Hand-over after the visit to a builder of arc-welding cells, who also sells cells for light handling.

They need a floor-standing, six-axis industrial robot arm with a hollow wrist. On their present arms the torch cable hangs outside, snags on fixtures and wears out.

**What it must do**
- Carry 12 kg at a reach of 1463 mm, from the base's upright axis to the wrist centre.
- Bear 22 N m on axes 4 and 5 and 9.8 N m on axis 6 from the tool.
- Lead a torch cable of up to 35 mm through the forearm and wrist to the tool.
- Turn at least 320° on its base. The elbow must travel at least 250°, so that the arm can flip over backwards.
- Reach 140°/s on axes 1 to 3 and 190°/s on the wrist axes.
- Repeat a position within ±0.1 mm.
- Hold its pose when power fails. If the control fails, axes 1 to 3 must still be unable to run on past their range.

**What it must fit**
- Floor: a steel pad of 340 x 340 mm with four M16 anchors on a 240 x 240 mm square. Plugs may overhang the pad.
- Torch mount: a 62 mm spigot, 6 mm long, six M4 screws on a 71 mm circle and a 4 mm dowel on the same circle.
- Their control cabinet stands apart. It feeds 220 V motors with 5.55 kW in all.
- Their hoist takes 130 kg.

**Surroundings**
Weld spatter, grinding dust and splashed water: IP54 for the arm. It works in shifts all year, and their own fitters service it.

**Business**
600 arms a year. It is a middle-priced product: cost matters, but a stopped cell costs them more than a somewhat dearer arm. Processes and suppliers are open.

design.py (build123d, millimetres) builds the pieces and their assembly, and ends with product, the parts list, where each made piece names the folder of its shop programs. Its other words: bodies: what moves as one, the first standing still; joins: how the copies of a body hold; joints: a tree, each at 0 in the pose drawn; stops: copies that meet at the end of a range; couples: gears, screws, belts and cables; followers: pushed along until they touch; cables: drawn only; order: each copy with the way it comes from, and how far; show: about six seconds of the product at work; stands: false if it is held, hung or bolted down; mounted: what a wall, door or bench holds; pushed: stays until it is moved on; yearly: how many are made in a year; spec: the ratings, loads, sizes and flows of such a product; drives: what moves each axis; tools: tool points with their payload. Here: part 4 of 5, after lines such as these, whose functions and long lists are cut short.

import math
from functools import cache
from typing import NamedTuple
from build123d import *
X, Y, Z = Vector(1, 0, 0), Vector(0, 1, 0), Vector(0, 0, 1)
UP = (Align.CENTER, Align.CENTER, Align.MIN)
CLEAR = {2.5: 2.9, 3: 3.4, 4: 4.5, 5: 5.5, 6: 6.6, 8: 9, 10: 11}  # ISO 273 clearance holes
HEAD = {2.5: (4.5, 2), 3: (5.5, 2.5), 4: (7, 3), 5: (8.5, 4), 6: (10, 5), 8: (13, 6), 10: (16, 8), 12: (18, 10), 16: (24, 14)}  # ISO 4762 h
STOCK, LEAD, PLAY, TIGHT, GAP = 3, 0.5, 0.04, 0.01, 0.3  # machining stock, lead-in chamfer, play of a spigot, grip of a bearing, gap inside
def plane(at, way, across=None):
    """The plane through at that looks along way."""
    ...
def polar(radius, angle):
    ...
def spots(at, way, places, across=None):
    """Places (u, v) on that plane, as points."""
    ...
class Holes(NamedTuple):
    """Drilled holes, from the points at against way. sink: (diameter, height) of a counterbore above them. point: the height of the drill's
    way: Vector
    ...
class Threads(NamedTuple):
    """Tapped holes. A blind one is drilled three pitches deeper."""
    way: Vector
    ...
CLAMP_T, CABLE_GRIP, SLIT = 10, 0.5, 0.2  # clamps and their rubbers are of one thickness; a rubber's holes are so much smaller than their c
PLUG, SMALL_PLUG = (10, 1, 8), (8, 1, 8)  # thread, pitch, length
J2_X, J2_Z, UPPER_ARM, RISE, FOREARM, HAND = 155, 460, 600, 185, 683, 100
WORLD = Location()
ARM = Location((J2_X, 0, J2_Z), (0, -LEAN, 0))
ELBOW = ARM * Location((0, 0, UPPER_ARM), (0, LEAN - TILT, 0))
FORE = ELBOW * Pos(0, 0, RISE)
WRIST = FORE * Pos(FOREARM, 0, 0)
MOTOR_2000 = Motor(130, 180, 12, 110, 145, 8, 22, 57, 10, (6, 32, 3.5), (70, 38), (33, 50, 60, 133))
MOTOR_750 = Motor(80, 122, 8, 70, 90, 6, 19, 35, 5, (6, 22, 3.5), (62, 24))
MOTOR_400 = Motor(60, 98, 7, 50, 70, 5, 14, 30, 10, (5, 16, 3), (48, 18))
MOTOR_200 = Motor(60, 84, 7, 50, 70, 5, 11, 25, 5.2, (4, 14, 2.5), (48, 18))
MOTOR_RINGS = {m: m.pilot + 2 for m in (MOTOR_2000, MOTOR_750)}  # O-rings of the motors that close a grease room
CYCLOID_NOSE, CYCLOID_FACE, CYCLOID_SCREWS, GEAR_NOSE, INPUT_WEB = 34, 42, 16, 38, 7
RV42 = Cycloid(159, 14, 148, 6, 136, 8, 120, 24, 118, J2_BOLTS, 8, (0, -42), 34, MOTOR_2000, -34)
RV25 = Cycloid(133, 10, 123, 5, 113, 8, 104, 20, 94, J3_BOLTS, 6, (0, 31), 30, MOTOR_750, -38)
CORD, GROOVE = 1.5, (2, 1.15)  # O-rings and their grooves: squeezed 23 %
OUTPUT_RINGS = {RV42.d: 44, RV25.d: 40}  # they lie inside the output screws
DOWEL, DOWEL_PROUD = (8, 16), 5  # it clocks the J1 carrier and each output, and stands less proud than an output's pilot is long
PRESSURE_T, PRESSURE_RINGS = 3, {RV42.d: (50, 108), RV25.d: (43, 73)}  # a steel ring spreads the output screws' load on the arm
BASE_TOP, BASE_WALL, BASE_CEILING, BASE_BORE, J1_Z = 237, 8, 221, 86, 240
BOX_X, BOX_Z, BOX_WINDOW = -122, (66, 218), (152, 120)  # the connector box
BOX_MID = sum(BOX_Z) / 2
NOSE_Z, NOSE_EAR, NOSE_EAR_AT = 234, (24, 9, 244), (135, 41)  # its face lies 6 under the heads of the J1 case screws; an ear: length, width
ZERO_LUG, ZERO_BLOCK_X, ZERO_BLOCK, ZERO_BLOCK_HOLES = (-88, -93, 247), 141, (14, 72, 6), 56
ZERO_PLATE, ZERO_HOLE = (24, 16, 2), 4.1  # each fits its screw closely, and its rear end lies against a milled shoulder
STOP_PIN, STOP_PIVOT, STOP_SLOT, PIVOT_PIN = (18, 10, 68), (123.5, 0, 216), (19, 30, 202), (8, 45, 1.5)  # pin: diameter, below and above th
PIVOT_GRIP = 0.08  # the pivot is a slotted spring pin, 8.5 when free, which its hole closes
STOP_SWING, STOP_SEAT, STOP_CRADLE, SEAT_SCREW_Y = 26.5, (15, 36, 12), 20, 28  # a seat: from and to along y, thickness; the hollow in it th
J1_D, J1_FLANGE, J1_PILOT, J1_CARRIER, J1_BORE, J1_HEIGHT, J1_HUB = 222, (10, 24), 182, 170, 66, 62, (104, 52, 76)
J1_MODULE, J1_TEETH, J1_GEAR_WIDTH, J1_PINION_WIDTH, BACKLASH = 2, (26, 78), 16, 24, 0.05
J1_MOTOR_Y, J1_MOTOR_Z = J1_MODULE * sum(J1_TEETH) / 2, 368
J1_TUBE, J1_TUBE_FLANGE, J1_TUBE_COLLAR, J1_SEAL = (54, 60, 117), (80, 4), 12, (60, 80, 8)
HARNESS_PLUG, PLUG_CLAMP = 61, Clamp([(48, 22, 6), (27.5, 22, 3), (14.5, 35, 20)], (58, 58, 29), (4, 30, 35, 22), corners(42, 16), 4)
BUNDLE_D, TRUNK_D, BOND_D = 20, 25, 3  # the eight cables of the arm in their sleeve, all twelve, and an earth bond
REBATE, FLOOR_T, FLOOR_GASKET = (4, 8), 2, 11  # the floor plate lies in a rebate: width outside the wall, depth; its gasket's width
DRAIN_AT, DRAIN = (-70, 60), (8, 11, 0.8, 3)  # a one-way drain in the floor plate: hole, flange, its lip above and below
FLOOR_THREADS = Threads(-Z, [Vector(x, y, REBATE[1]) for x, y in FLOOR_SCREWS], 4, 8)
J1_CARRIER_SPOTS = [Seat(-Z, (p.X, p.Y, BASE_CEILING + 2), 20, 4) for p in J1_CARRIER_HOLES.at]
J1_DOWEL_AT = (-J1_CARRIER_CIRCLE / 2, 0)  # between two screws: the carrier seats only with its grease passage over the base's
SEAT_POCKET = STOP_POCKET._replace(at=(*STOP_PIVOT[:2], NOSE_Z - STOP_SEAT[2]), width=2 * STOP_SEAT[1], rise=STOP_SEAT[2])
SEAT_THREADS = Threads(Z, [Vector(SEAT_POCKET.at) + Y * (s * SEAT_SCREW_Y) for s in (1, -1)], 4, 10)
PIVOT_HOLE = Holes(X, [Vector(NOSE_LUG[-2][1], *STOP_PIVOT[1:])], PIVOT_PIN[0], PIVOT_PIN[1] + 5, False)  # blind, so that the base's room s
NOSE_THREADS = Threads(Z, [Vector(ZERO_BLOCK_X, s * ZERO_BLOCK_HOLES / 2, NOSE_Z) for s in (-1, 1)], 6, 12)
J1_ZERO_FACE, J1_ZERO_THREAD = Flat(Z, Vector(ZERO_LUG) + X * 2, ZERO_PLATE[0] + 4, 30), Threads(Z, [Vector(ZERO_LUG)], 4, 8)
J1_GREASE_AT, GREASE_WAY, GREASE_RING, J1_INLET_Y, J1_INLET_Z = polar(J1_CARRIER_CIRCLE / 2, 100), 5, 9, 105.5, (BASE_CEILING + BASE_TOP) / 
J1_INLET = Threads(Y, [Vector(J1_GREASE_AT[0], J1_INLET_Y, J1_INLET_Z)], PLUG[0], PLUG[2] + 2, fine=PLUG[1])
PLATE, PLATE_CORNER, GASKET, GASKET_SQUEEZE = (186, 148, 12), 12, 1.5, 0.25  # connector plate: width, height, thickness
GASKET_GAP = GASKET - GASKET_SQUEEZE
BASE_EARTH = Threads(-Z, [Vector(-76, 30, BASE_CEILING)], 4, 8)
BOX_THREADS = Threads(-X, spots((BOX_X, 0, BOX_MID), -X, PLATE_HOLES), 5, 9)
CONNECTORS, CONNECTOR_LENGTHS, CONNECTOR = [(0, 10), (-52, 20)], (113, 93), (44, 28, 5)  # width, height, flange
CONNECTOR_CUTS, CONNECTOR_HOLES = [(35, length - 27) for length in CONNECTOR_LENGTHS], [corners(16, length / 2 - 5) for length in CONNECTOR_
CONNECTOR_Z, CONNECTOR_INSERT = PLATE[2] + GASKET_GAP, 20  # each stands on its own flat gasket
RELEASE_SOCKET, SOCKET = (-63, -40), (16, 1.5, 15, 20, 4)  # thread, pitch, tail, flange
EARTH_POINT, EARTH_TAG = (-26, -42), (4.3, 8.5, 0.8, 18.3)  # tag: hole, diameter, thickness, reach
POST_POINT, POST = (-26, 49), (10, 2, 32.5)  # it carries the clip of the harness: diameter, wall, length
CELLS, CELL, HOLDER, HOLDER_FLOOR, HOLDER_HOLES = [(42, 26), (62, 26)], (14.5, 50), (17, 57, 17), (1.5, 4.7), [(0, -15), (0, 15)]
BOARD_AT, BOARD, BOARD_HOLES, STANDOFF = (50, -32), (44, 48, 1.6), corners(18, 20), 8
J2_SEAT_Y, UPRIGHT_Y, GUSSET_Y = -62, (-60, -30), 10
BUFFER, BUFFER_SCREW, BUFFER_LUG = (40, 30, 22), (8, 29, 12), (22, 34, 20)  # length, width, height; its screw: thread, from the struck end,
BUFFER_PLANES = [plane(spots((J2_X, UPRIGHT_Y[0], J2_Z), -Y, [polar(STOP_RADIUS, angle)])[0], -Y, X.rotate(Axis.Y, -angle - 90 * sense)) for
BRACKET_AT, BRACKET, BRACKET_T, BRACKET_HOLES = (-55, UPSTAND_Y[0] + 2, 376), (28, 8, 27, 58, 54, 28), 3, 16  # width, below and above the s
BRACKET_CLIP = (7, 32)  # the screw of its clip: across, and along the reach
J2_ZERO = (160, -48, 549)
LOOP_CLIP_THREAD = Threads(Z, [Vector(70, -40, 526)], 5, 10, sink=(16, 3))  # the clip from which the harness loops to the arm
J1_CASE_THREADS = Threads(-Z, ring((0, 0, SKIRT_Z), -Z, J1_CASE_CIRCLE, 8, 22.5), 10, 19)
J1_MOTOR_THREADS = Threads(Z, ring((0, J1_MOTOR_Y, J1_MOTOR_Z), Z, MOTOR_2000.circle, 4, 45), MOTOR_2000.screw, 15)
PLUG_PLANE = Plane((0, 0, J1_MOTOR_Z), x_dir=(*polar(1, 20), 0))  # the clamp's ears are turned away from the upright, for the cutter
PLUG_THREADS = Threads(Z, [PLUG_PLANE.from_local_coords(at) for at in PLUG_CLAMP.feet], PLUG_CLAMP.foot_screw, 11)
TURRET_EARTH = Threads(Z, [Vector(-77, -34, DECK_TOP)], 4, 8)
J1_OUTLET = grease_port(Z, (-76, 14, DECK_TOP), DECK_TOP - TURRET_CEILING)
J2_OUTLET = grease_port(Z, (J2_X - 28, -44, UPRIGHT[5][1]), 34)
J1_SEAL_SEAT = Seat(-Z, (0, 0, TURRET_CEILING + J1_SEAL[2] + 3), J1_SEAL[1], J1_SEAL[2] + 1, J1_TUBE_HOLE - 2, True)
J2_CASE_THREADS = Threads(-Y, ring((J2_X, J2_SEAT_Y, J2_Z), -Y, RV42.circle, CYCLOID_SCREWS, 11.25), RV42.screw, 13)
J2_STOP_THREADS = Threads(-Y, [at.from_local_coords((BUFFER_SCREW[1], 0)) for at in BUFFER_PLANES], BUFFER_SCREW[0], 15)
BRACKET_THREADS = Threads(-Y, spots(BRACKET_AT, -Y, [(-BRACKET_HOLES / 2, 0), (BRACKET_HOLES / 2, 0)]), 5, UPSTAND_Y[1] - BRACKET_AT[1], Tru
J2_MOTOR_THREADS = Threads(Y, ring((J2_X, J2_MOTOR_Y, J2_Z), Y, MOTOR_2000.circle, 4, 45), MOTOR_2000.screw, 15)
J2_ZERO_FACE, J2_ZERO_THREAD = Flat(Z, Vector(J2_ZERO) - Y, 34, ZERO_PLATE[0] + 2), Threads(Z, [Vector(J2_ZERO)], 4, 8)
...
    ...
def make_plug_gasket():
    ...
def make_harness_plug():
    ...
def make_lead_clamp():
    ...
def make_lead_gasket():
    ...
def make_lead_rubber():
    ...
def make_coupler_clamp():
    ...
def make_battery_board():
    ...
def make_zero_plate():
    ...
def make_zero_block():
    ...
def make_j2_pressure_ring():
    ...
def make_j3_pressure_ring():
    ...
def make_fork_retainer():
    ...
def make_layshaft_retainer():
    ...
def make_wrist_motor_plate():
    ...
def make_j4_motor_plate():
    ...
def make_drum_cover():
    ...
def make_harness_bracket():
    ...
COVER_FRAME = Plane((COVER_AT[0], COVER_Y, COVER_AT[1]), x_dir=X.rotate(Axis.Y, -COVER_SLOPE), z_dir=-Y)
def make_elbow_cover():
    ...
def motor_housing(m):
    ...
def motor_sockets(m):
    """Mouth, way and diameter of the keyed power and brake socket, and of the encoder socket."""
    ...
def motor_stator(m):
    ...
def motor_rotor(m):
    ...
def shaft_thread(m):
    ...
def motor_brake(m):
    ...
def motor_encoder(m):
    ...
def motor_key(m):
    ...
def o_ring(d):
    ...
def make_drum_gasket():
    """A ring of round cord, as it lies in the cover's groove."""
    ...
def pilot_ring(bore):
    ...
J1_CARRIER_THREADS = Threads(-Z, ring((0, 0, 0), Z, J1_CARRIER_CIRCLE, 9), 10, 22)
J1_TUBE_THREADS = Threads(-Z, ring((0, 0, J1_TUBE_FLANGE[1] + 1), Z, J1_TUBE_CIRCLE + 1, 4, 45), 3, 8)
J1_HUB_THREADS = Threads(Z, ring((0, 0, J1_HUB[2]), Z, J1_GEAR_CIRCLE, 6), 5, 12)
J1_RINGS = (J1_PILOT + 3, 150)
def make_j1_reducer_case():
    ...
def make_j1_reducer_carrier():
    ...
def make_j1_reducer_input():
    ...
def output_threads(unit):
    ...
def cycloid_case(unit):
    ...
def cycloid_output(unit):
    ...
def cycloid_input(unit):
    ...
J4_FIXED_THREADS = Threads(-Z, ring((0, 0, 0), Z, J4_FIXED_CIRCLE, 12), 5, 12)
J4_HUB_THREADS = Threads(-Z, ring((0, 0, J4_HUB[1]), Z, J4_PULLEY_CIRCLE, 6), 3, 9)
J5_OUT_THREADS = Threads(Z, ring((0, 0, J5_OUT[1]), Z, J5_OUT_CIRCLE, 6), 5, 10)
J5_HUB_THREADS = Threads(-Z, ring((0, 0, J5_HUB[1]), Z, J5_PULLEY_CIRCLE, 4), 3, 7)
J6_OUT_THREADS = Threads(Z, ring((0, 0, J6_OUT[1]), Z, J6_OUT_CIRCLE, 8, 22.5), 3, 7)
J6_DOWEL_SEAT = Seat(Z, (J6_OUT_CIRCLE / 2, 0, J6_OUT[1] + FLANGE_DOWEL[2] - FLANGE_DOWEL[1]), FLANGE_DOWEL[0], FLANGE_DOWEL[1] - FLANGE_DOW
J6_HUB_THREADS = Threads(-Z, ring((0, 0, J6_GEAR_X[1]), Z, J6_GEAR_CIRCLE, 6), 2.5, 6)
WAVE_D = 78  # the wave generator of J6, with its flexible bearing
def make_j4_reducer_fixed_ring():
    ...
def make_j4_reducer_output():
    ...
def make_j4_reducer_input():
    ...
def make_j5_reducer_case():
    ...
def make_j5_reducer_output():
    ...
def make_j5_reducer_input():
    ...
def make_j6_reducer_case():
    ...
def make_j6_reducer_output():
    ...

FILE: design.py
def make_j6_reducer_input():
    low, wave = J6_GEAR_X[1], J6_REAR + 4 + GAP
    return turned_piece([(J6_BORE, low - 3), (J6_SPIGOT - PLAY, low - 3, 0.3), (J6_SPIGOT - PLAY, low), (J6_HUB, low), (J6_HUB, wave), (WAVE_D, wave),
        (WAVE_D, wave + 10), (J6_HUB - 6, wave + 10), (J6_HUB - 6, J6_OUT[1] - 12 - GAP), (J6_BORE, J6_OUT[1] - 12 - GAP)], J6_HUB_THREADS)


# ---- Bought: drive parts, bearings, seals and screws
def make_mitre_gear():
    pitch, s = MITRE_MODULE * MITRE_TEETH / 2, math.sqrt(0.5)
    toe, virtual = 1 - MITRE_FACE * s / pitch, MITRE_TEETH / s
    side = [(h, math.radians(flank(MITRE_MODULE, virtual, pitch / s + h)) * (pitch / s + h) - 0.02) for h in (-1.6, -0.7, -0.2, 0.4, 1)]
    heel = [Vector(*polar(pitch + h * s, sign * math.degrees(half / (pitch + h * s))), pitch - h * s) for sign, row in ((-1, side), (1, side[::-1])) for h, half in row]
    back = Plane((pitch, 0, pitch), x_dir=Y, z_dir=(s, 0, s))
    heel = [p * (back.origin.dot(back.z_dir) / p.dot(back.z_dir)) for p in heel]
    tooth = Solid.make_loft([Wire.make_polygon([p * k for p in heel]) for k in (toe + 0.01, 0.99)], True)
    d, z = 2 * (pitch - 1.25 * s), pitch + 1.25 * s
    with BuildPart() as gear:
        add(turned([(MITRE_BORE, toe * z + 1), (toe * d - 2, toe * z + 1), (toe * d, toe * z), (d, z), (MITRE_HUB, z + (d - MITRE_HUB) / 2),
            (MITRE_HUB, MITRE_BACK, 0.3), (MITRE_BORE, MITRE_BACK, 0.3)]))
        with PolarLocations(0, MITRE_TEETH):
            add(tooth)
        machine(PIN_HOLE)
    return gear.part


def pulley_hub(motor):
    return motor.shaft + 8


def set_screw_thread(motor):
    return Threads(Y, [Vector(0, pulley_hub(motor) / 2, PULLEY_HUB / 2)], 3, 4, True)


CROSS_SET_THREAD = Threads(Y, [Vector(0, pulley_d(J6_BELT.pitch, J6_BELT.large) / 2, BELT_ON_PULLEY)], 3, 6, True)  # sunk under the teeth


def small_pulley(belt, motor, hub=True):
    d, top = pulley_d(belt.pitch, belt.small), PULLEY_HUB + PULLEY_FLANGE + PULLEY_FACE
    with BuildPart() as pulley:
        add(toothed(belt.pitch, belt.small, top - PULLEY_FACE, top))
        add(boss((0, 0, 0), Z, motor.shaft, top), mode=Mode.SUBTRACT)
        add([band(motor.shaft, d + 4, z, z + PULLEY_FLANGE) for z in (PULLEY_HUB, top)])
        if hub:
            add(band(motor.shaft, pulley_hub(motor), 0, PULLEY_HUB))
        add(keyway(motor, -1, top + 2), mode=Mode.SUBTRACT)
        machine(set_screw_thread(motor) if hub else CROSS_SET_THREAD)
    return pulley.part


def belt_point(belt, s, h=0.0):
    """The point that lies s along the belt, clockwise from the small pulley's top, and h outside its pitch line."""
    (r1, r2), span = belt.radii, belt.span
    a = math.asin((r1 - r2) / span)
    run, wrap = span * math.cos(a), r2 * (math.pi - 2 * a)
    if s < run:
        return (r1 + h) * math.sin(a) + s * math.cos(a), (r1 + h) * math.cos(a) - s * math.sin(a)
    if s < run + wrap:
        u, v = polar(r2 + h, math.degrees(math.pi / 2 - a - (s - run) / r2))
        return span + u, v
    if s < 2 * run + wrap:
        s -= run + wrap
        return span + (r2 + h) * math.sin(a) - s * math.cos(a), -(r2 + h) * math.cos(a) - s * math.sin(a)
    return polar(r1 + h, math.degrees(a - math.pi / 2 - (s - 2 * run - wrap) / r1))


def belt_phases(belt):
    """The angles at which a tooth of the belt lies on the small and on the large pulley."""
    teeth = [belt_point(belt, (k + 0.5) * belt.pitch) for k in range(belt.teeth)]
    (x1, y1), (x2, y2) = min(teeth), max(teeth)
    return math.degrees(math.atan2(y1, x1)), math.degrees(math.atan2(y2, x2 - belt.span))


def toothed_belt(belt):
    land, back, width, height, *_ = HTD[belt.pitch]
    flank = [(0.48 * width, 0), (0.42 * width, 0.6 * height), (0.17 * width, 0.94 * height)]
    tooth = [(-u, depth) for u, depth in flank] + flank[::-1]
    inside = [belt_point(belt, (k + 0.5) * belt.pitch + u, 0.03 - land - depth) for k in range(belt.teeth) for u, depth in tooth]
    (r1, r2), span = [r + back for r in belt.radii], belt.span
    a = math.asin((r1 - r2) / span)
    p, q = (r1 * math.sin(a), r1 * math.cos(a)), (span + r2 * math.sin(a), r2 * math.cos(a))
    with BuildPart() as part:
        with BuildLine() as loop:
            Line(p, q)
            ThreePointArc(q, (span + r2, 0), (q[0], -q[1]))
            Line((q[0], -q[1]), (p[0], -p[1]))
            ThreePointArc((p[0], -p[1]), (-r1, 0), p)
        extrude(Face(loop.wire(), [Wire.make_polygon(inside)]), amount=BELT_WIDTH, dir=Z)
    return part.part


def bearing_ring(size, outer):
    bore, d, width = size
    low, high = (bore + 0.68 * (d - bore), d) if outer else (bore, bore + 0.32 * (d - bore))
    if outer:  # with the balls and their shields
        return turned_piece([(high, 0, 0.3), (high, width, 0.3), (low, width), (low, width - 0.4), (bore + 0.32 * (d - bore) + 0.1, width - 0.4),
            (bore + 0.32 * (d - bore) + 0.1, 0.4), (low, 0.4), (low, 0)])
    return turned_piece([(low, 0, 0.2), (high, 0), (high, width), (low, width, 0.2)])


def lip_seal(size):
    """A rotary shaft seal to DIN 3760; its open side looks to +z."""
    d, outer, w = size
    h = outer - d
    return turned_piece([(d + 0.3 * h, 0), (outer, 0, 0.4), (outer, w, 0.4), (outer - 0.26 * h, w), (outer - 0.26 * h, 0.3 * w), (d + 0.42 * h, 0.3 * w),
        (d + 0.42 * h, 0.95 * w), (d + 0.25 * h, 0.95 * w), (d, 0.72 * w), (d + 0.25 * h, 0.3 * w)])


def socket_head(profile, key, top, depth):
    with BuildPart() as screw:
        add(turned(profile))
        with BuildSketch(Plane.XY.offset(top)):
            RegularPolygon(key / 2, 6, major_radius=False)
        extrude(amount=-depth, mode=Mode.SUBTRACT)
    return screw.part


@cache
def cap_screw(d, length):
    head, key = HEAD[d]
    return socket_head([(0, -length), (d, -length, min(0.12 * d, 0.6)), (d, 0), (head, 0), (head, d, 0.1 * d), (0, d)], key, d, 0.55 * d)


def set_screw(d, length):
    return socket_head([(0, -length), (d, -length, 0.15 * d), (d, 0), (0, 0)], d / 2, 0, length / 2)


def spring_pin(d, length, wall):
    with BuildPart() as pin:
        add(turned([(d - 2 * wall, 0), (d - wall, 0), (d, -wall), (d, wall - length), (d - wall, -length), (d - 2 * wall, -length)]))
        with Locations((0, -d / 2, -length / 2)):
            Box(0.6 * wall, d, length, mode=Mode.SUBTRACT)
    return pin.part


def dowel(d, length):
    return turned_piece([(0, 0), (d, 0, d / 10), (d, length, d / 10), (0, length)])


def taper_plug(d, pitch, length):
    return socket_head([(0, -length), (d, -length, pitch / 2), (d, 0), (0, 0)], d / 2, 0, length / 2)


def make_cross_circlip():
    groove, t, _, back, lug, gap, hole = CIRCLIP
    with BuildPart() as clip:
        with BuildSketch():
            Circle(groove / 2 + 1)
            with Locations((0, -0.2 * back)):  # it thins toward its lugs
                Circle(groove / 2 - 0.8 * back, mode=Mode.SUBTRACT)
            with Locations((0, -groove / 2)):
                Rectangle(gap + 4 * hole, 2 * lug)
            Circle(groove / 2, mode=Mode.INTERSECT)
            Circle(groove / 2 - lug, mode=Mode.SUBTRACT)
            Rectangle(gap, groove, align=(Align.CENTER, Align.MAX), mode=Mode.SUBTRACT)
            with Locations([(s * (gap / 2 + hole), lug - groove / 2 - hole / 2) for s in (-1, 1)]):
                Circle(hole / 2, mode=Mode.SUBTRACT)
        extrude(amount=t)
    return clip.part


# ---- Bought: electrics
def connector_gasket(k):
    with BuildPart() as gasket:
        with BuildSketch():
            RectangleRounded(CONNECTOR[0], CONNECTOR_LENGTHS[k], 3)
            RectangleRounded(*CONNECTOR_CUTS[k], 2, mode=Mode.SUBTRACT)
            with Locations(CONNECTOR_HOLES[k]):
                Circle(CLEAR[4] / 2, mode=Mode.SUBTRACT)
        extrude(amount=GASKET)
    return gasket.part


def connector(k):
    (width, height, flange), length, cut = CONNECTOR, CONNECTOR_LENGTHS[k], CONNECTOR_CUTS[k]
    longer = (length - min(CONNECTOR_LENGTHS)) / 2
    with BuildPart() as housing:
        with BuildSketch():
            RectangleRounded(width, length, 4)
            with Locations(CONNECTOR_HOLES[k]):
                Circle(CLEAR[4] / 2, mode=Mode.SUBTRACT)
        extrude(amount=flange)
        with BuildSketch():
            RectangleRounded(width - 3, length - 20, 4)
        extrude(amount=height)
        with BuildSketch(Plane.XY.offset(height)):  # the keyed mouth
            RectangleRounded(width - 10, length - 28, 2)
            with Locations((width / 2 - 6, 0)):
                Rectangle(4, 6, mode=Mode.SUBTRACT)
        extrude(amount=-12, mode=Mode.SUBTRACT)
        with BuildSketch():  # the contact insert reaches through the plate
            RectangleRounded(cut[0] - 2, cut[1] - 4, 2)
        extrude(amount=-CONNECTOR_INSERT)
        for end in (-1, 1):  # the two locking levers
            with BuildSketch(Plane.YZ):
                Polygon(*[(end * (u + longer), v) for u, v in ((16, 12), (28, 10), (36, 26), (34, 44), (22, 52), (12, 48), (14, 42), (24, 40), (24, 28))][::end], align=None)
            extrude(amount=width / 2 + 1, both=True)
        with Locations((0, 0, height - 12)):
            Box(width - 10, length - 28, 26, align=UP, mode=Mode.SUBTRACT)
    return housing.part


def panel_socket():
    thread, _, tail, flange, face = SOCKET
    return turned_piece([(0, -tail), (thread, -tail), (thread, 0), (flange, 0), (flange, face, 0.4), (12, face), (12, face - 9), (0, face - 9)])


def make_socket_cap():
    return turned_piece([(0, -7), (12, -7, LEAD), (12, 0), (15, 0), (15, 5), (18, 5), (18, 26, 1.5), (0, 26)])


def lead_plug():
    (d, length), body = LEAD_PLUG, COUPLER_BODY
    return turned_piece([(0, -7), (12, -7, LEAD), (12, 0), (d, 0), (d, 10, LEAD), (body, 10), (body, length - 12), (8, length), (0, length)])


def lead_socket():
    """Moulded onto its cable's jacket, which leaves along -z. The clamp lies in its waist, so no pull reaches the contacts."""
    (d, length, mouth), body = LEAD_SOCKET, COUPLER_BODY
    front, rear = PLAY - mouth, -PLAY - mouth - CLAMP_T
    return turned_piece([(0, -length), (8, -length), (d, rear - 5), (d, rear), (body, rear), (body, front), (d, front), (d, 0, LEAD), (12, 0), (12, -9), (0, -9)])


def motor_plug():
    """An angled plug on a wrist motor's socket: z looks away from the motor, and the lead leaves along -x."""
    d, height, reach = MOTOR_PLUG
    with BuildPart() as plug:
        add(turned([(10, -3, 0.3), (d, -3), (d, height, 1.5), (0, height), (0, 0), (10, 0)]))
        add(boss((0, 0, height / 2), -X, 9, reach, 8))
    return plug.part


def make_earth_tag():
    hole, d, t, reach = EARTH_TAG
    with BuildPart() as tag:
        add(band(hole, d, 0, t))
        add(Solid.make_box(6, 3.4, t, Plane((hole / 2 + 0.5, -1.7, 0))))
        add(boss((reach - 10.5, 0, 2.45), X, 4.9, 10.5))
    return tag.part


CLIP_BAND, CLIP_LINER, CLIP_LEGS, CLIP_SCREW = (12, 0.8), (14.4, 1.5), 1.8, 5  # width and thickness; both legs together; from the loop to the screw


def clip_height(d):
    return d / 2 + CLIP_LINER[1] + CLIP_BAND[1]


def p_clip(d):
    """A rubber-lined clip: the bundle runs along y, and the screw stands on z."""
    (width, t), r, reach = CLIP_BAND, clip_height(d), clip_height(d) + CLIP_SCREW
    rim = [(2 * r + 2 * t, CLIP_LINER[0] / 2), (2 * r + 2 * t, width / 2 - 2), (2 * r, width / 2 - 2)]
    with BuildPart() as clip:
        with BuildSketch():
            with Locations((-reach / 2 + 3, 0)):
                RectangleRounded(reach + 6, width, 4.8)
            Circle(2.65, mode=Mode.SUBTRACT)
        extrude(amount=CLIP_LEGS)
        add(turned([(d, -rim[0][1]), *[(size, -y) for size, y in rim], *rim[::-1], (d, rim[0][1])], (-reach, 0, r), Y))
        split(bisect_by=Plane.XY)
    return clip.part


def make_clip_nut():
    with BuildPart() as nut:
        with BuildSketch():
            RegularPolygon(4, 6, major_radius=False)
            Circle(2.5, mode=Mode.SUBTRACT)
        extrude(amount=4.7)
        add(turned([(5, 4.7), (7.5, 4.7), (7.5, 6.2, 0.55), (5, 6.2)]))
    return nut.part


def make_cable_grommet():
    (groove, bore, flange, lip), t = CABLE_GROMMET, CLAMP_T
    with BuildPart() as grommet:
        add(turned([(bore, -lip, 1), (flange, -lip, 0.6), (flange, 0), (groove, 0), (groove, t), (flange, t), (flange, t + lip, 0.6), (bore, t + lip, 1)]))
        Box(SLIT, flange, 4 * t, align=(Align.CENTER, Align.MIN, Align.CENTER), mode=Mode.SUBTRACT)
    return grommet.part


def make_floor_drain():
    hole, flange, above, below = DRAIN
    return turned_piece([(0, -below), (flange, -below, 1), (flange, 0), (hole + 0.4, 0), (hole + 0.4, FLOOR_T), (flange - 1, FLOOR_T), (hole, FLOOR_T + above),
        (hole - 3, FLOOR_T + above), (hole - 3, 0), (0, 1 - below)])


def make_cell_holder():
    with BuildPart() as holder:
        Box(*HOLDER, align=UP)
        with Locations((0, 0, HOLDER_FLOOR[1])):
            Box(CELL[0] + 0.1, CELL[1], HOLDER[2], align=UP, mode=Mode.SUBTRACT)
        machine(Holes(Z, spots((0, 0, HOLDER_FLOOR[0]), Z, HOLDER_HOLES), CLEAR[3], HOLDER_FLOOR[0], sink=(6, HOLDER_FLOOR[1])))
        for side in (-1, 1):  # clips over the cell
            with Locations((side * (HOLDER[0] / 2 - 1), 0, HOLDER[2] - 0.2)):
                Box(2, 14, 2, align=UP)
    return holder.part


def make_cell():
    return turned_piece([(0, -CELL[1] / 2), (CELL[0], -CELL[1] / 2, LEAD), (CELL[0], CELL[1] / 2 - 1, LEAD), (5, CELL[1] / 2 - 1), (5, CELL[1] / 2), (0, CELL[1] / 2)])


STANDOFF_THREAD, STANDOFF_STUD = Threads(Z, [Vector(0, 0, STANDOFF)], 3, 5.5), 6


def make_standoff():
    with BuildPart() as standoff:
        with BuildSketch():
            RegularPolygon(2.75, 6, major_radius=False)
        extrude(amount=STANDOFF)
        add(boss((0, 0, 0), -Z, 3, STANDOFF_STUD))
        machine(STANDOFF_THREAD)
    return standoff.part


# ---- Where the pieces sit
def on(frame, at, way, across=None, turn=0):
    """The place in frame whose z looks along way."""
    return frame * plane(at, way, across).location * Rot(0, 0, turn)


def lift(place, z, turn=0):
    return place * Location((0, 0, z), (0, 0, turn))


def flip(place, z):
    return place * Location((0, 0, z), (180, 0, 0))


def seen_from(place, frame, angle):
    """How far place must turn about its z for its x to lie at that angle of frame."""
    u, v, _ = Plane(place).to_local_coords(Plane(place).origin + Plane(frame).x_dir.rotate(Axis((0, 0, 0), Plane(frame).z_dir), angle))
    return math.degrees(math.atan2(v, u))


def meshed(place, belt_at, belt, large=False):
    """place, turned until a groove of its pulley lies under a tooth of the belt."""
    pitch = 360 / (belt.large if large else belt.small)
    return lift(place, 0, (seen_from(place, belt_at, belt_phases(belt)[large]) + pitch / 2) % pitch - pitch / 2)


PLATE_AT = on(WORLD, (BOX_X - GASKET_GAP, 0, BOX_MID), -X)
HOLDERS_AT = [flip(PLATE_AT * Pos(cell), 0) for cell in CELLS]
STANDOFFS_AT = [flip(PLATE_AT * Pos(hole), 0) for hole in around([BOARD_AT], BOARD_HOLES)]
BOARD_PLACE, POST_AT, SOCKET_AT = flip(PLATE_AT * Pos(BOARD_AT), -STANDOFF), flip(PLATE_AT * Pos(POST_POINT), 0), PLATE_AT * Pos(*RELEASE_SOCKET, PLATE[2])
EARTHS = [(PLATE_AT, EARTH_THREAD, X), (WORLD, BASE_EARTH, -Y), (WORLD, TURRET_EARTH, Y), (ARM, ARM_EARTH, -X), (ELBOW, ELBOW_EARTH, Y),
    (FORE, FOREARM_EARTH, X)]  # the metal is left bare under each tag
EARTHS_AT = [on(frame, thread.at[0], thread.way, across) for frame, thread, across in EARTHS]
PLUGS_AT = [on(frame, port.at[0], port.way, Z.cross(port.way) if port.way.Z == 0 else X)
    for frame, ports in ((WORLD, [J1_INLET, J1_OUTLET, J2_OUTLET]), (ARM, [J2_INLET]), (on(ARM, (0, POCKET_FLOOR, UPPER_ARM), -Y), [J3_INLET]), (ELBOW, [J3_OUTLET]))
    for port in ports]
WRIST_PLUGS_AT = [on(WRIST, port.at[0], port.way) for port in WRIST_PORTS]
HARNESS_AT, PLUG_CLAMP_AT, LEAD_CLAMP_AT = [on(ARM, at, Y, Z) for at in HARNESS_HOLES], lift(PLUG_PLANE.location, GASKET_GAP), lift(on(FORE, LEAD_AT, -X), GASKET_GAP)
STOP_SEATS_AT = [Location(SEAT_POCKET.at, (0, 0, turn)) for turn in (0, 180)]
BRACKET_PLACE = lift(on(WORLD, BRACKET_AT, Y, Z), -BRACKET_T)
TRUNK_CLIP_AT, STOP_PIN_AT = lift(POST_AT, POST[2]), Location(STOP_PIVOT, (-STOP_SWING, 0, 0))
CLIPS_AT = [on(BRACKET_PLACE, (BRACKET[2], *BRACKET_CLIP), X, -Z), on(ELBOW, CLIP_POST, Y, -Z.rotate(Axis.Y, -CLIP_SLOPE)), on(WORLD, LOOP_CLIP_THREAD.at[0], Z, -Y)]
ZEROS_AT = [on(WORLD, ZERO_LUG, Z), on(WORLD, J2_ZERO, Z, -Y), on(ARM, J3_ZERO, X, Y)]
J1_AT, J2_AT, J3_AT = Pos(0, 0, J1_Z), on(WORLD, (J2_X, J2_SEAT_Y, J2_Z), -Y), on(ELBOW, (0, J3_SEAT_Y, 0), -Y)
J2_OUT_AT, J3_OUT_AT = on(ARM, (0, J2_SEAT_Y, 0), -Y), on(ARM, (0, J3_SEAT_Y, UPPER_ARM), -Y)
J4_AT, J5_AT, J6_AT = on(FORE, (BULKHEAD[1], 0, 0), X), on(WRIST, (0, -BEAM_PAD, 0), Y), on(WRIST, (0, 0, 0), X)
J2_INPUT_AT, J3_INPUT_AT = lift(J2_AT, 0, 90), lift(J3_AT, 0, 90)
J1_MOTOR_AT, J2_MOTOR_AT, J3_MOTOR_AT = on(WORLD, (0, J1_MOTOR_Y, J1_MOTOR_Z), -Z, -Y), lift(J2_INPUT_AT, RV42.motor_at), lift(J3_INPUT_AT, RV25.motor_at)
J4_PLATE_AT = on(ELBOW, (LOBE_X, *J4_MOTOR), X, J4_RADIAL, 90)
J4_MOTOR_AT = flip(J4_PLATE_AT, PLATE_T)
WRIST_PLATES_AT = [on(FORE, (MOTOR_X[s], s * BEAM_PAD, MOTOR_Z), s * Y) for s in (-1, 1)]
J5_MOTOR_AT, J6_MOTOR_AT = lift(WRIST_PLATES_AT[0], 0, 90), WRIST_PLATES_AT[1]
TRUNNION_AT, DRUM_COVER_AT, J3_CAP_AT = on(WRIST, (0, 0, 0), Y), on(FORE, (DRUM_X[0] - DRUM_COVER_T, 0, 0), X), on(ARM, (0, POCKET_FLOOR, UPPER_ARM), -Y)
BUFFERS_AT, SLEEVES_AT = [at.location for at in BUFFER_PLANES], [on(ELBOW, at, -Y) for at in J3_STOP_THREAD.at + SPARE_THREAD.at]
DOWELS_AT = [place * Pos(*unit.dowel, CYCLOID_FACE + DOWEL_PROUD - DOWEL[1]) for place, unit in ((J2_OUT_AT, RV42), (J3_OUT_AT, RV25))]
CONDUIT_AT, COUPLER_CLAMP_AT = lift(DRUM_COVER_AT, -J4_TUBE_FLANGE[1]), lift(DRUM_COVER_AT * COUPLER_PLANE.location, -CLAMP_T / 2)
COUPLERS_PLACES = [COUPLER_CLAMP_AT * Pos(u, 0, CLAMP_T + LEAD_SOCKET[2]) for u in COUPLER_ROW]  # power and encoder of J5, then of J6
MOTOR_PLUGS_AT = [on(motor, at, way) for motor in (J5_MOTOR_AT, J6_MOTOR_AT) for at, way, _ in motor_sockets(MOTOR_200)]
BELT_FROM = BELT_ON_PULLEY - BELT_WIDTH / 2
J4_BELT_AT = lift(J4_MOTOR_AT, MOTOR_400.shoulder + BELT_FROM, seen_from(J4_MOTOR_AT, J4_PLATE_AT, 90))
J5_BELT_AT, J6_BELT_AT = [on(FORE, (MOTOR_X[s], s * (BEAM_PAD + MOTOR_200.shoulder + BELT_FROM), MOTOR_Z), s * Y, Vector(FOREARM - MOTOR_X[s], 0, -MOTOR_Z))
    for s in (-1, 1)]
J4_ROTOR_AT, J5_ROTOR_AT, J6_ROTOR_AT = meshed(J4_MOTOR_AT, J4_BELT_AT, J4_BELT), meshed(J5_MOTOR_AT, J5_BELT_AT, J5_BELT), meshed(J6_MOTOR_AT, J6_BELT_AT, J6_BELT)
J4_INPUT_AT, J5_INPUT_AT = meshed(J4_AT, J4_BELT_AT, J4_BELT, True), meshed(J5_AT, J5_BELT_AT, J5_BELT, True)
CROSS_AT = meshed(lift(TRUNNION_AT, LAY_Y), J6_BELT_AT, J6_BELT, True)
LAY_TURN = 180 / MITRE_TEETH - seen_from(TRUNNION_AT, CROSS_AT, 0)
LAY_AT, J6_INPUT_AT = on(WRIST, (0, LAY_Y, 0), X, turn=LAY_TURN), lift(J6_AT, 0, (180 - LAY_TURN * J6_TEETH[0]) / J6_TEETH[1])
LAY_BEARINGS_AT = [lift(LAY_AT, LAY_BEARING_X + k * LAY_BEARING[2]) for k in (0, 1)]
CROSS_BEARINGS_AT = [lift(TRUNNION_AT, CROSS_BEARING_Y + k * CROSS_BEARING[2]) for k in (0, 1)]
WRIST_PULLEYS_AT, CROSS_PULLEY_AT = [lift(at, MOTOR_200.shoulder) for at in (J5_ROTOR_AT, J6_ROTOR_AT)], lift(CROSS_AT, CROSS_SHOULDER)
J4_PULLEY_AT = lift(J4_ROTOR_AT, MOTOR_400.shoulder)
SET_SCREW, RING_PROUD = (3, 4), GROOVE[1] - CORD / 2
SET_SCREWS_AT = [on(at, (0, motor.shaft / 2 + SET_SCREW[1], z), Y) for at, motor, z in ((J4_PULLEY_AT, MOTOR_400, PULLEY_HUB / 2),
    *[(at, MOTOR_200, PULLEY_HUB / 2) for at in WRIST_PULLEYS_AT], (CROSS_PULLEY_AT, MOTOR_200, BELT_ON_PULLEY))]


def halves(*places):
    return [lift(place, 0, turn) for place in places for turn in (0, 180)]


class Screws(NamedTuple):
    """Socket cap screws, class 12.9, set with medium thread locker, and the body that they ride on."""
    body: str
    d: float
    length: float
    places: list


def screws(body, frames, threads, grip, length):
    """The screws of those threads, with their heads grip above them."""
    frames = frames if isinstance(frames, list) else [frames]
    return Screws(body, threads.d, length, [on(frame, at + threads.way * grip, threads.way) for frame in frames for at in threads.at])


def cross_screws(body, clamp, *places):
    _, length, _, seat = clamp.cross
    return screws(body, halves(*places), clamp_holes(clamp)[2], seat, length)

SCREWS = {
    "Plate screw": screws("base", WORLD, BOX_THREADS, GASKET_GAP + PLATE[2], 20),
    "Floor screw": screws("base", WORLD, FLOOR_THREADS, GASKET_GAP + FLOOR_T, 10),
    "Connector screw": screws("base", PLATE_AT, CONNECTOR_THREADS, GASKET_GAP + CONNECTOR[2], 12),
    **{f"{name} earth screw": screws(body, frame, thread, EARTH_TAG[2], 6)
    for (name, body), (frame, thread, _) in zip((("Plate", "base"), ("Base", "base"), ("Turret", "turret"), ("Arm", "upper arm"), ("Elbow", "elbow"),
    ("Forearm", "forearm")), EARTHS)},
    "Holder screw": screws("base", PLATE_AT, HOLDER_THREADS, HOLDER_FLOOR[0], 6),
    "Board screw": screws("base", STANDOFFS_AT, STANDOFF_THREAD, BOARD[2], 6),
    "Post screw": screws("base", PLATE_AT, POST_THREAD, POST[2] + CLIP_LEGS, 40),
    "Zero block screw": screws("base", WORLD, NOSE_THREADS, ZERO_BLOCK[2], 16),
    "J1 zero screw": screws("base", WORLD, J1_ZERO_THREAD, ZERO_PLATE[2], 8),
    "Stop seat screw": screws("base", WORLD, SEAT_THREADS, STOP_SEAT[2], 20),
    "J1 carrier screw": screws("base", J1_AT, J1_CARRIER_THREADS, J1_Z - J1_CARRIER_SPOTS[0].at[2], 35),
    "J1 tube screw": screws("base", J1_AT, J1_TUBE_THREADS, J1_TUBE_FLANGE[1], 10),
    "J1 gear screw": screws("J1 input", J1_AT, J1_HUB_THREADS, J1_GEAR_WIDTH, 25),
    "J1 case screw": screws("turret", WORLD, J1_CASE_THREADS, J1_FLANGE[1] - J1_FLANGE[0], 30),
    "J1 motor screw": screws("turret", WORLD, J1_MOTOR_THREADS, MOTOR_2000.flange, 25),
    "J1 pinion screw": screws("J1 rotor", J1_MOTOR_AT, shaft_thread(MOTOR_2000), J1_PINION_END - MOTOR_2000.reach + END_WASHER[2], 16),
    "J2 case screw": screws("turret", WORLD, J2_CASE_THREADS, RV42.flange, 25),
    "J2 motor screw": screws("turret", WORLD, J2_MOTOR_THREADS, MOTOR_2000.flange, 25),
    "J2 pinion screw": screws("J2 rotor", J2_MOTOR_AT, shaft_thread(MOTOR_2000), INPUT_WEB, 20),
    "J2 stop screw": screws("turret", WORLD, J2_STOP_THREADS, BUFFER_SCREW[2], 25),
    "J2 zero screw": screws("turret", WORLD, J2_ZERO_THREAD, ZERO_PLATE[2], 8),
    "Bracket screw": screws("turret", WORLD, BRACKET_THREADS, BRACKET_T, 10),
    "Bracket clip screw": Screws("turret", 5, 12, [lift(CLIPS_AT[0], CLIP_LEGS)]),
    "Loop clip screw": screws("turret", WORLD, LOOP_CLIP_THREAD, CLIP_LEGS, 10),
    "Plug clamp screw": screws("turret", WORLD, PLUG_THREADS, GASKET_GAP + CLAMP_T, 20),
    "Plug cross screw": cross_screws("turret", PLUG_CLAMP, PLUG_CLAMP_AT),
    "Harness clamp screw": screws("upper arm", ARM, HARNESS_THREADS, CLAMP_T, 16),
    "Harness cross screw": cross_screws("upper arm", HARNESS_CLAMP, *HARNESS_AT),
    "J2 output screw": screws("upper arm", J2_OUT_AT, output_threads(RV42), J2_OUT_Y - POCKET_FLOOR + PRESSURE_T, 40),
    "J3 output screw": screws("upper arm", J3_OUT_AT, output_threads(RV25), J3_OUT_Y - POCKET_FLOOR + PRESSURE_T, 30),
    "J3 cap screw": screws("upper arm", ARM, J3_CAP_THREADS, J3_CAP_HOLES.depth, 10),
    "J3 zero screw": screws("upper arm", ARM, J3_ZERO_THREAD, ZERO_PLATE[2], 6),
    "J3 case screw": screws("elbow", ELBOW, J3_CASE_THREADS, RV25.flange, 20),
    "J3 motor screw": screws("elbow", ELBOW, J3_MOTOR_THREADS, MOTOR_750.flange, 16),
    "J3 pinion screw": screws("J3 rotor", J3_MOTOR_AT, shaft_thread(MOTOR_750), INPUT_WEB, 20),
    "J3 stop screw": screws("elbow", ELBOW, J3_STOP_THREAD, 0, 20),
    "Spare sleeve screw": screws("elbow", ELBOW, SPARE_THREAD, 0, 12),
    "Elbow cover screw": screws("elbow", ELBOW, POST_THREADS, COVER_T, 10),
    "Elbow clip screw": screws("elbow", ELBOW, CLIP_THREAD, CLIP_LEGS, 10),
    "J4 motor screw": screws("elbow", J4_PLATE_AT, MOTOR_PLATE_THREADS, MOTOR_400.flange, 12),
    "J4 plate screw": screws("elbow", ELBOW, J4_PLATE_THREADS, PLATE_T, 12),
    "J4 ring screw": screws("elbow", J4_AT, J4_FIXED_THREADS, J4_FIXED_HOLES.depth, 20),
    "Drum cover screw": screws("elbow", ELBOW, DRUM_THREADS, DRUM_COVER_T, 12),
    "J4 tube screw": screws("elbow", DRUM_COVER_AT, DRUM_COVER_THREADS, 2 * J4_TUBE_FLANGE[1], 12),
    "Coupler clamp screw": screws("elbow", DRUM_COVER_AT, COUPLER_THREADS, 2 * sum(COUPLER_CLAMP[1:]), 30),
    "J4 pulley screw": screws("J4 input", J4_INPUT_AT, J4_HUB_THREADS, J4_PULLEY[0], 40),
    "J4 output screw": screws("forearm", FORE, NECK_THREADS, J4_OUT - J4_RING[1], 30),
    "Lead clamp screw": screws("forearm", FORE, LEAD_THREADS, GASKET_GAP + CLAMP_T, 16),
    "Lead cross screw": cross_screws("forearm", LEAD_CLAMP, LEAD_CLAMP_AT),
    "Right cover screw": screws("forearm", FORE, LID_THREADS[-1], GASKET_GAP + LID_SEAT, 12),
    "Left cover screw": screws("forearm", FORE, LID_THREADS[1], GASKET_GAP + LID_SEAT, 12),
    "J5 motor screw": screws("forearm", flip(J5_MOTOR_AT, PLATE_T), MOTOR_PLATE_THREADS, MOTOR_200.flange, 12),
    "J6 motor screw": screws("forearm", flip(J6_MOTOR_AT, PLATE_T), MOTOR_PLATE_THREADS, MOTOR_200.flange, 12),
    "J5 plate screw": screws("forearm", FORE, PLATE_THREADS[-1], PLATE_T, 12),
    "J6 plate screw": screws("forearm", FORE, PLATE_THREADS[1], PLATE_T, 12),
    "J5 case screw": screws("forearm", FORE, J5_CASE_THREADS, J5_FLANGE[1], 16),
    "Fork bearing keeper": screws("forearm", FORE, FORK_KEEPERS, RETAINER_T, 8),
    "J5 pulley screw": screws("J5 input", J5_INPUT_AT, J5_HUB_THREADS, J5_PULLEY_WIDTH, 16),
    "J5 output screw": screws("wrist", J5_AT, J5_OUT_THREADS, J5_HEADS_Y - J5_OUT_Y, 20),
    "Trunnion screw": screws("wrist", WRIST, TRUNNION_THREADS, TRUNNION_HOLES.depth, 25),
    "Layshaft keeper": screws("wrist", WRIST, LAY_KEEPERS, RETAINER_T, 8),
    "J6 housing screw": screws("wrist", WRIST, HOUSING_THREADS, HOUSING_FOOT, 12),
    "J6 case screw": screws("wrist", J6_AT, J6_CASE_THREADS, SEAL_RING[0] - J6_FLANGE[0], 16),
    "J6 gear screw": screws("J6 input", J6_INPUT_AT, J6_HUB_THREADS, J6_GEAR_HOLES.depth, 10),
    "Flange screw": screws("flange", J6_AT, J6_OUT_THREADS, FLANGE_HOLES.depth, 8),
}


def row(name):
    return [place * cap_screw(SCREWS[name].d, SCREWS[name].length) for place in SCREWS[name].places]


def each(places, piece):
    return [place * piece for place in places]


if __name__ == "__main__":
    large_motors, wrist_motors = (J1_MOTOR_AT, J2_MOTOR_AT), (J5_MOTOR_AT, J6_MOTOR_AT)
    assembly = Compound(children=[
        WORLD * make_base(),  # Base-1
        Pos(0, 0, REBATE[1] - GASKET) * make_floor_gasket(),  # Floor gasket-1
        Pos(0, 0, REBATE[1] - GASKET_GAP - FLOOR_T) * make_floor_plate(),  # Floor plate-1
        Pos(*DRAIN_AT, REBATE[1] - GASKET_GAP - FLOOR_T) * make_floor_drain(),  # Floor drain-1
        on(WORLD, (BOX_X, 0, BOX_MID), -X) * make_plate_gasket(),  # Plate gasket-1
        PLATE_AT * make_connector_plate(),  # Connector plate-1
        PLATE_AT * Pos(*CONNECTORS[0], PLATE[2]) * connector_gasket(0),  # Power connector gasket-1
        PLATE_AT * Pos(*CONNECTORS[0], CONNECTOR_Z) * connector(0),  # Power connector-1
        PLATE_AT * Pos(*CONNECTORS[1], PLATE[2]) * connector_gasket(1),  # Connector gasket-1
        PLATE_AT * Pos(*CONNECTORS[1], CONNECTOR_Z) * connector(1),  # Connector-1
        SOCKET_AT * panel_socket(),  # Brake release socket-1
        lift(SOCKET_AT, SOCKET[4]) * make_socket_cap(),  # Socket cap-1
        *each(EARTHS_AT, make_earth_tag()),  # Earth tag
        POST_AT * make_clip_post(),  # Clip post-1
        TRUNK_CLIP_AT * p_clip(TRUNK_D),  # Trunk clip-1
        *each(CLIPS_AT, p_clip(BUNDLE_D)),  # Harness clip
        flip(CLIPS_AT[0], -BRACKET_T) * make_clip_nut(),  # Clip nut-1
        *each(PLUGS_AT, taper_plug(*PLUG)),  # Grease plug
        *each(WRIST_PLUGS_AT, taper_plug(*SMALL_PLUG)),  # Wrist grease plug
        *each(HOLDERS_AT, make_cell_holder()),  # Cell holder
        *each([on(at, (0, 0, HOLDER_FLOOR[1] + CELL[0] / 2), Y) for at in HOLDERS_AT], make_cell()),  # Cell
        *each(STANDOFFS_AT, make_standoff()),  # Standoff
        BOARD_PLACE * make_battery_board(),  # Battery board-1
        Pos(ZERO_BLOCK_X, 0, NOSE_Z) * make_zero_block(),  # Zero block-1
        STOP_PIN_AT * make_j1_stop_pin(),  # J1 stop pin-1
        *each(STOP_SEATS_AT, make_stop_seat()),  # Stop seat
        on(WORLD, PIVOT_HOLE.at[0] - X, X) * spring_pin(PIVOT_PIN[0] + PIVOT_GRIP, *PIVOT_PIN[1:]),  # Stop pivot-1
        *each(ZEROS_AT, make_zero_plate()),  # Zero plate
        J1_AT * make_j1_reducer_carrier(),  # J1 reducer carrier-1
        J1_AT * Pos(*J1_DOWEL_AT, -DOWEL_PROUD) * dowel(*DOWEL),  # J1 dowel-1
        J1_AT * make_j1_reducer_case(),  # J1 reducer case-1
        J1_AT * make_j1_reducer_input(),  # J1 reducer input-1
        lift(J1_AT, J1_FLANGE[1] - RING_PROUD) * o_ring(J1_RINGS[0]),  # J1 case O-ring-1
        lift(J1_AT, RING_PROUD) * o_ring(J1_RINGS[1]),  # J1 carrier O-ring-1
        J1_AT * Pos(*J1_GREASE_AT, RING_PROUD) * o_ring(GREASE_RING),  # J1 grease O-ring-1
        lift(J1_AT, 1) * make_j1_cable_tube(),  # J1 cable tube-1
        lift(J1_AT, 1 + J1_TUBE_RING[1]) * pilot_ring(J1_BORE),  # J1 tube O-ring-1
        PLUG_PLANE.location * make_plug_gasket(),  # Plug gasket-1
        Pos(PLUG_CLAMP_AT.position) * make_harness_plug(),  # Harness plug-1
        *each(halves(PLUG_CLAMP_AT), make_plug_clamp()),  # Plug clamp
        lift(J1_AT, J1_HUB[2]) * make_j1_centre_gear(),  # J1 centre gear-1
        WORLD * make_turret(),  # Turret-1
        on(WORLD, J1_SEAL_SEAT.at, -Z) * lip_seal(J1_SEAL),  # J1 lip seal-1
        *each(large_motors, motor_housing(MOTOR_2000)),  # Large motor housing
        *each(large_motors, motor_stator(MOTOR_2000)),  # Large motor stator
        *each(large_motors, motor_rotor(MOTOR_2000)),  # Large motor rotor
        *each(large_motors, motor_brake(MOTOR_2000)),  # Large motor brake
        *each(large_motors, motor_encoder(MOTOR_2000)),  # Large motor encoder
        *each([lift(at, key_middle(MOTOR_2000)) for at in large_motors], motor_key(MOTOR_2000)),  # Large motor key
        *each([lift(at, -RING_PROUD) for at in large_motors], o_ring(MOTOR_RINGS[MOTOR_2000])),  # Large motor O-ring
        J1_MOTOR_AT * make_j1_pinion(),  # J1 pinion-1
        lift(J1_MOTOR_AT, J1_PINION_END) * make_j1_pinion_washer(),  # J1 pinion washer-1
        J2_AT * cycloid_case(RV42),  # J2 reducer case-1
        J2_OUT_AT * cycloid_output(RV42),  # J2 reducer output-1
        J2_INPUT_AT * cycloid_input(RV42),  # J2 reducer input-1
        lift(J2_AT, -RV42.pilot_length / 2) * pilot_ring(RV42.pilot),  # J2 case O-ring-1
        lift(J2_AT, CYCLOID_FACE - RING_PROUD) * o_ring(OUTPUT_RINGS[RV42.d]),  # J2 output O-ring-1
        *each(SLEEVES_AT, make_stop_sleeve()),  # Stop sleeve
        *each(BUFFERS_AT, make_j2_buffer()),  # J2 buffer
        *each(DOWELS_AT, dowel(*DOWEL)),  # Output dowel
        BRACKET_PLACE * make_harness_bracket(),  # Harness bracket-1
        ARM * make_upper_arm(),  # Upper arm-1
        on(ARM, J2_FLOOR.at, -Y) * make_j2_pressure_ring(),  # J2 pressure ring-1
        J3_CAP_AT * make_j3_pressure_ring(),  # J3 pressure ring-1
        *each(halves(*HARNESS_AT), make_harness_clamp()),  # Harness clamp
        *each(HARNESS_AT, make_cable_grommet()),  # Grommet
        J3_CAP_AT * make_j3_cap(),  # J3 cap-1
        lift(J3_CAP_AT, J3_CAP_RING[1]) * pilot_ring(J3_CAP[2]),  # J3 cap O-ring-1
        J3_AT * cycloid_case(RV25),  # J3 reducer case-1
        J3_OUT_AT * cycloid_output(RV25),  # J3 reducer output-1
        J3_INPUT_AT * cycloid_input(RV25),  # J3 reducer input-1
        lift(J3_AT, -RV25.pilot_length / 2) * pilot_ring(RV25.pilot),  # J3 case O-ring-1
        lift(J3_AT, CYCLOID_FACE - RING_PROUD) * o_ring(OUTPUT_RINGS[RV25.d]),  # J3 output O-ring-1
        ELBOW * make_elbow(),  # Elbow-1

        J3_MOTOR_AT * motor_housing(MOTOR_750),  # J3 motor housing-1
        J3_MOTOR_AT * motor_stator(MOTOR_750),  # J3 motor stator-1
        J3_MOTOR_AT * motor_rotor(MOTOR_750),  # J3 motor rotor-1
        J3_MOTOR_AT * motor_brake(MOTOR_750),  # J3 motor brake-1
        J3_MOTOR_AT * motor_encoder(MOTOR_750),  # J3 motor encoder-1
        lift(J3_MOTOR_AT, key_middle(MOTOR_750)) * motor_key(MOTOR_750),  # J3 motor key-1
        lift(J3_MOTOR_AT, -RING_PROUD) * o_ring(MOTOR_RINGS[MOTOR_750]),  # J3 motor O-ring-1
        on(ELBOW, GROMMET_FACE.at, -Y) * make_hose_bush(),  # Hose bush-1
        ELBOW * COVER_FRAME.location * make_elbow_cover(),  # Elbow cover-1
        J4_PLATE_AT * make_j4_motor_plate(),  # J4 motor plate-1
        J4_MOTOR_AT * motor_housing(MOTOR_400),  # J4 motor housing-1
        J4_MOTOR_AT * motor_stator(MOTOR_400),  # J4 motor stator-1
        J4_ROTOR_AT * motor_rotor(MOTOR_400),  # J4 motor rotor-1
        J4_MOTOR_AT * motor_brake(MOTOR_400),  # J4 motor brake-1
        J4_MOTOR_AT * motor_encoder(MOTOR_400),  # J4 motor encoder-1
        lift(J4_ROTOR_AT, key_middle(MOTOR_400)) * motor_key(MOTOR_400),  # J4 motor key-1
        J4_PULLEY_AT * small_pulley(J4_BELT, MOTOR_400),  # J4 motor pulley-1
        J4_BELT_AT * toothed_belt(J4_BELT),  # J4 belt-1
        flip(J4_INPUT_AT, J4_HUB[1]) * make_j4_pulley(),  # J4 pulley-1
        J4_AT * make_j4_reducer_fixed_ring(),  # J4 reducer ring-1
        J4_AT * make_j4_reducer_output(),  # J4 reducer output-1
        J4_INPUT_AT * make_j4_reducer_input(),  # J4 reducer input-1
        lift(DRUM_COVER_AT, DRUM_COVER_T - RING_PROUD) * make_drum_gasket(),  # Drum gasket-1
        DRUM_COVER_AT * make_drum_cover(),  # Drum cover-1
        DRUM_COVER_AT * make_j4_guide_tube(),  # J4 guide tube-1
        lift(DRUM_COVER_AT, J4_TUBE_RING[1]) * pilot_ring(J4_TUBE_PILOT),  # J4 tube O-ring-1
        CONDUIT_AT * make_j4_conduit(),  # J4 conduit-1
        lift(J4_AT, J4_SEAL_Z) * lip_seal(J4_SEAL),  # J4 lip seal-1
        *each(halves(COUPLER_CLAMP_AT), make_coupler_clamp()),  # Coupler clamp
        *each(COUPLERS_PLACES[::2], lead_socket()),  # Wrist power socket
        *each(COUPLERS_PLACES[1::2], lead_socket()),  # Wrist encoder socket
        *each(COUPLERS_PLACES[::2], lead_plug()),  # Wrist power plug
        *each(COUPLERS_PLACES[1::2], lead_plug()),  # Wrist encoder plug
        FORE * make_forearm(),  # Forearm-1
        lift(LEAD_CLAMP_AT, -GASKET_GAP) * make_lead_gasket(),  # Lead gasket-1
        LEAD_CLAMP_AT * make_lead_rubber(),  # Lead rubber-1
        *each(halves(LEAD_CLAMP_AT), make_lead_clamp()),  # Lead clamp
        *each(MOTOR_PLUGS_AT[::2], motor_plug()),  # Motor power plug
        *each(MOTOR_PLUGS_AT[1::2], motor_plug()),  # Motor encoder plug
        *each([on(FORE, (0, y, 0), -Y) for y in (-BEAM_FACE_Y, BEAM_FACE_Y + GASKET)], make_side_gasket()),  # Side gasket
        FORE * make_right_side_cover(),  # Right side cover-1
        FORE * make_left_side_cover(),  # Left side cover-1
        *each(WRIST_PLATES_AT, make_wrist_motor_plate()),  # Wrist motor plate
        *each(wrist_motors, motor_housing(MOTOR_200)),  # Wrist motor housing
        *each(wrist_motors, motor_stator(MOTOR_200)),  # Wrist motor stator
        *each((J5_ROTOR_AT, J6_ROTOR_AT), motor_rotor(MOTOR_200)),  # Wrist motor rotor
        *each(wrist_motors, motor_brake(MOTOR_200)),  # Wrist motor brake
        *each(wrist_motors, motor_encoder(MOTOR_200)),  # Wrist motor encoder
        *each([lift(at, key_middle(MOTOR_200) - MOTOR_200.shoulder) for at in WRIST_PULLEYS_AT], motor_key(MOTOR_200)),  # Wrist key
        *each(WRIST_PULLEYS_AT, small_pulley(J5_BELT, MOTOR_200)),  # Wrist pulley
        lift(CROSS_AT, CROSS_KEY) * motor_key(CROSS_KEYED),  # Cross key-1
        CROSS_PULLEY_AT * small_pulley(J6_BELT, MOTOR_200, hub=False),  # Cross pulley-1
        *each(SET_SCREWS_AT, set_screw(*SET_SCREW)),  # Pulley set screw
        J5_BELT_AT * toothed_belt(J5_BELT),  # J5 belt-1
        J6_BELT_AT * toothed_belt(J6_BELT),  # J6 belt-1
        flip(J5_INPUT_AT, J5_HUB[1]) * make_j5_pulley(),  # J5 pulley-1
        J5_AT * make_j5_reducer_case(),  # J5 reducer case-1
        J5_AT * make_j5_reducer_output(),  # J5 reducer output-1
        J5_INPUT_AT * make_j5_reducer_input(),  # J5 reducer input-1
        WRIST * make_wrist_body(),  # Wrist body-1
        TRUNNION_AT * make_trunnion(),  # Trunnion-1
        TRUNNION_AT * make_trunnion_spacer(),  # Trunnion spacer-1
        lift(TRUNNION_AT, TRUNNION_RINGS[0][1]) * pilot_ring(TRUNNION_NOSE[0]),  # Trunnion nose O-ring-1
        lift(TRUNNION_AT, TRUNNION_RINGS[1][1]) * pilot_ring(TRUNNION_PILOT),  # Trunnion O-ring-1
        TRUNNION_AT * Pos(TRUNNION_SLOT.at[0], 0, WRIST_Y - TRUNNION_DOWEL[2]) * dowel(*TRUNNION_DOWEL[:2]),  # Trunnion dowel-1
        lift(TRUNNION_AT, FORK_BEARING_Y) * bearing_ring(FORK_BEARING, False),  # Fork bearing inner ring-1
        lift(TRUNNION_AT, FORK_BEARING_Y) * bearing_ring(FORK_BEARING, True),  # Fork bearing outer ring-1
        on(FORE, FORK_FACE.at, Y) * make_fork_retainer(),  # Fork retainer-1
        lift(TRUNNION_AT, TRUNNION_END) * make_cross_circlip(),  # Cross circlip-1
        flip(TRUNNION_AT, TRUNNION_BOSS[1] - 0.2) * lip_seal(CROSS_SEAL),  # Cross lip seal-1
        on(WRIST, (GEAR_FLOOR, LAY_Y, 0), X) * make_layshaft_retainer(),  # Layshaft retainer-1
        CROSS_AT * make_cross_shaft(),  # Cross shaft-1
        *each(CROSS_BEARINGS_AT, bearing_ring(CROSS_BEARING, False)),  # Cross bearing inner ring
        *each(CROSS_BEARINGS_AT, bearing_ring(CROSS_BEARING, True)),  # Cross bearing outer ring
        *each((CROSS_AT, LAY_AT), make_mitre_gear()),  # Mitre gear
        *each([on(at, (MITRE_PIN[1] / 2, 0, MITRE_PIN[2]), X) for at in (CROSS_AT, LAY_AT)], spring_pin(*MITRE_PIN[:2], 0.5)),  # Mitre pin
        LAY_AT * make_layshaft(),  # Layshaft-1
        lift(LAY_AT, MITRE_BACK) * make_layshaft_spacer(),  # Layshaft spacer-1
        *each(LAY_BEARINGS_AT, bearing_ring(LAY_BEARING, False)),  # Layshaft bearing inner ring
        *each(LAY_BEARINGS_AT, bearing_ring(LAY_BEARING, True)),  # Layshaft bearing outer ring
        J6_INPUT_AT * make_j6_gear(),  # J6 gear-1
        J6_AT * make_j6_housing(),  # J6 housing-1
        J6_AT * make_j6_reducer_case(),  # J6 reducer case-1
        J6_AT * make_j6_reducer_output(),  # J6 reducer output-1
        J6_INPUT_AT * make_j6_reducer_input(),  # J6 reducer input-1
        J6_AT * make_seal_ring(),  # Seal ring-1
        flip(J6_AT, SEAL_RING[1] - 0.5) * lip_seal(J6_SEAL),  # J6 lip seal-1
        J6_AT * make_tool_flange(),  # Tool flange-1
        J6_AT * Pos(J6_DOWEL_SEAT.at) * dowel(*FLANGE_DOWEL[:2]),  # Flange dowel-1
        lift(J6_AT, REAR_SEAL_SEAT.at[0]) * lip_seal(REAR_SEAL),  # J6 rear seal-1
        lift(J6_AT, J6_BODY_RING) * pilot_ring(J6_BODY),  # J6 body O-ring-1
        lift(J6_AT, J6_FLANGE[1] - RING_PROUD) * o_ring(J6_FACE_RING),  # J6 face O-ring-1
        *row("Plate earth screw"),  # Plate earth screw
        *row("Base earth screw"),  # Base earth screw
        *row("Turret earth screw"),  # Turret earth screw
        *row("Arm earth screw"),  # Arm earth screw
        *row("Elbow earth screw"),  # Elbow earth screw
        *row("Forearm earth screw"),  # Forearm earth screw
        *row("Plate screw"),  # Plate screw
        *row("Floor screw"),  # Floor screw
        *row("Connector screw"),  # Connector screw
        *row("Holder screw"),  # Holder screw
        *row("Board screw"),  # Board screw
        *row("Post screw"),  # Post screw
        *row("Zero block screw"),  # Zero block screw
        *row("J1 zero screw"),  # J1 zero screw
        *row("Stop seat screw"),  # Stop seat screw
        *row("J1 carrier screw"),  # J1 carrier screw
        *row("J1 tube screw"),  # J1 tube screw
        *row("J1 gear screw"),  # J1 gear screw
        *row("J1 case screw"),  # J1 case screw
        *row("J1 motor screw"),  # J1 motor screw
        *row("J1 pinion screw"),  # J1 pinion screw
        *row("J2 case screw"),  # J2 case screw
        *row("J2 motor screw"),  # J2 motor screw
        *row("J2 pinion screw"),  # J2 pinion screw
        *row("J2 stop screw"),  # J2 stop screw
        *row("J2 zero screw"),  # J2 zero screw
        *row("Bracket screw"),  # Bracket screw
        *row("Bracket clip screw"),  # Bracket clip screw
        *row("Loop clip screw"),  # Loop clip screw
        *row("Plug clamp screw"),  # Plug clamp screw
        *row("Plug cross screw"),  # Plug cross screw
        *row("Harness clamp screw"),  # Harness clamp screw
        *row("Harness cross screw"),  # Harness cross screw
        *row("J2 output screw"),  # J2 output screw
        *row("J3 output screw"),  # J3 output screw
        *row("J3 cap screw"),  # J3 cap screw
        *row("J3 zero screw"),  # J3 zero screw
        *row("J3 case screw"),  # J3 case screw
        *row("J3 motor screw"),  # J3 motor screw
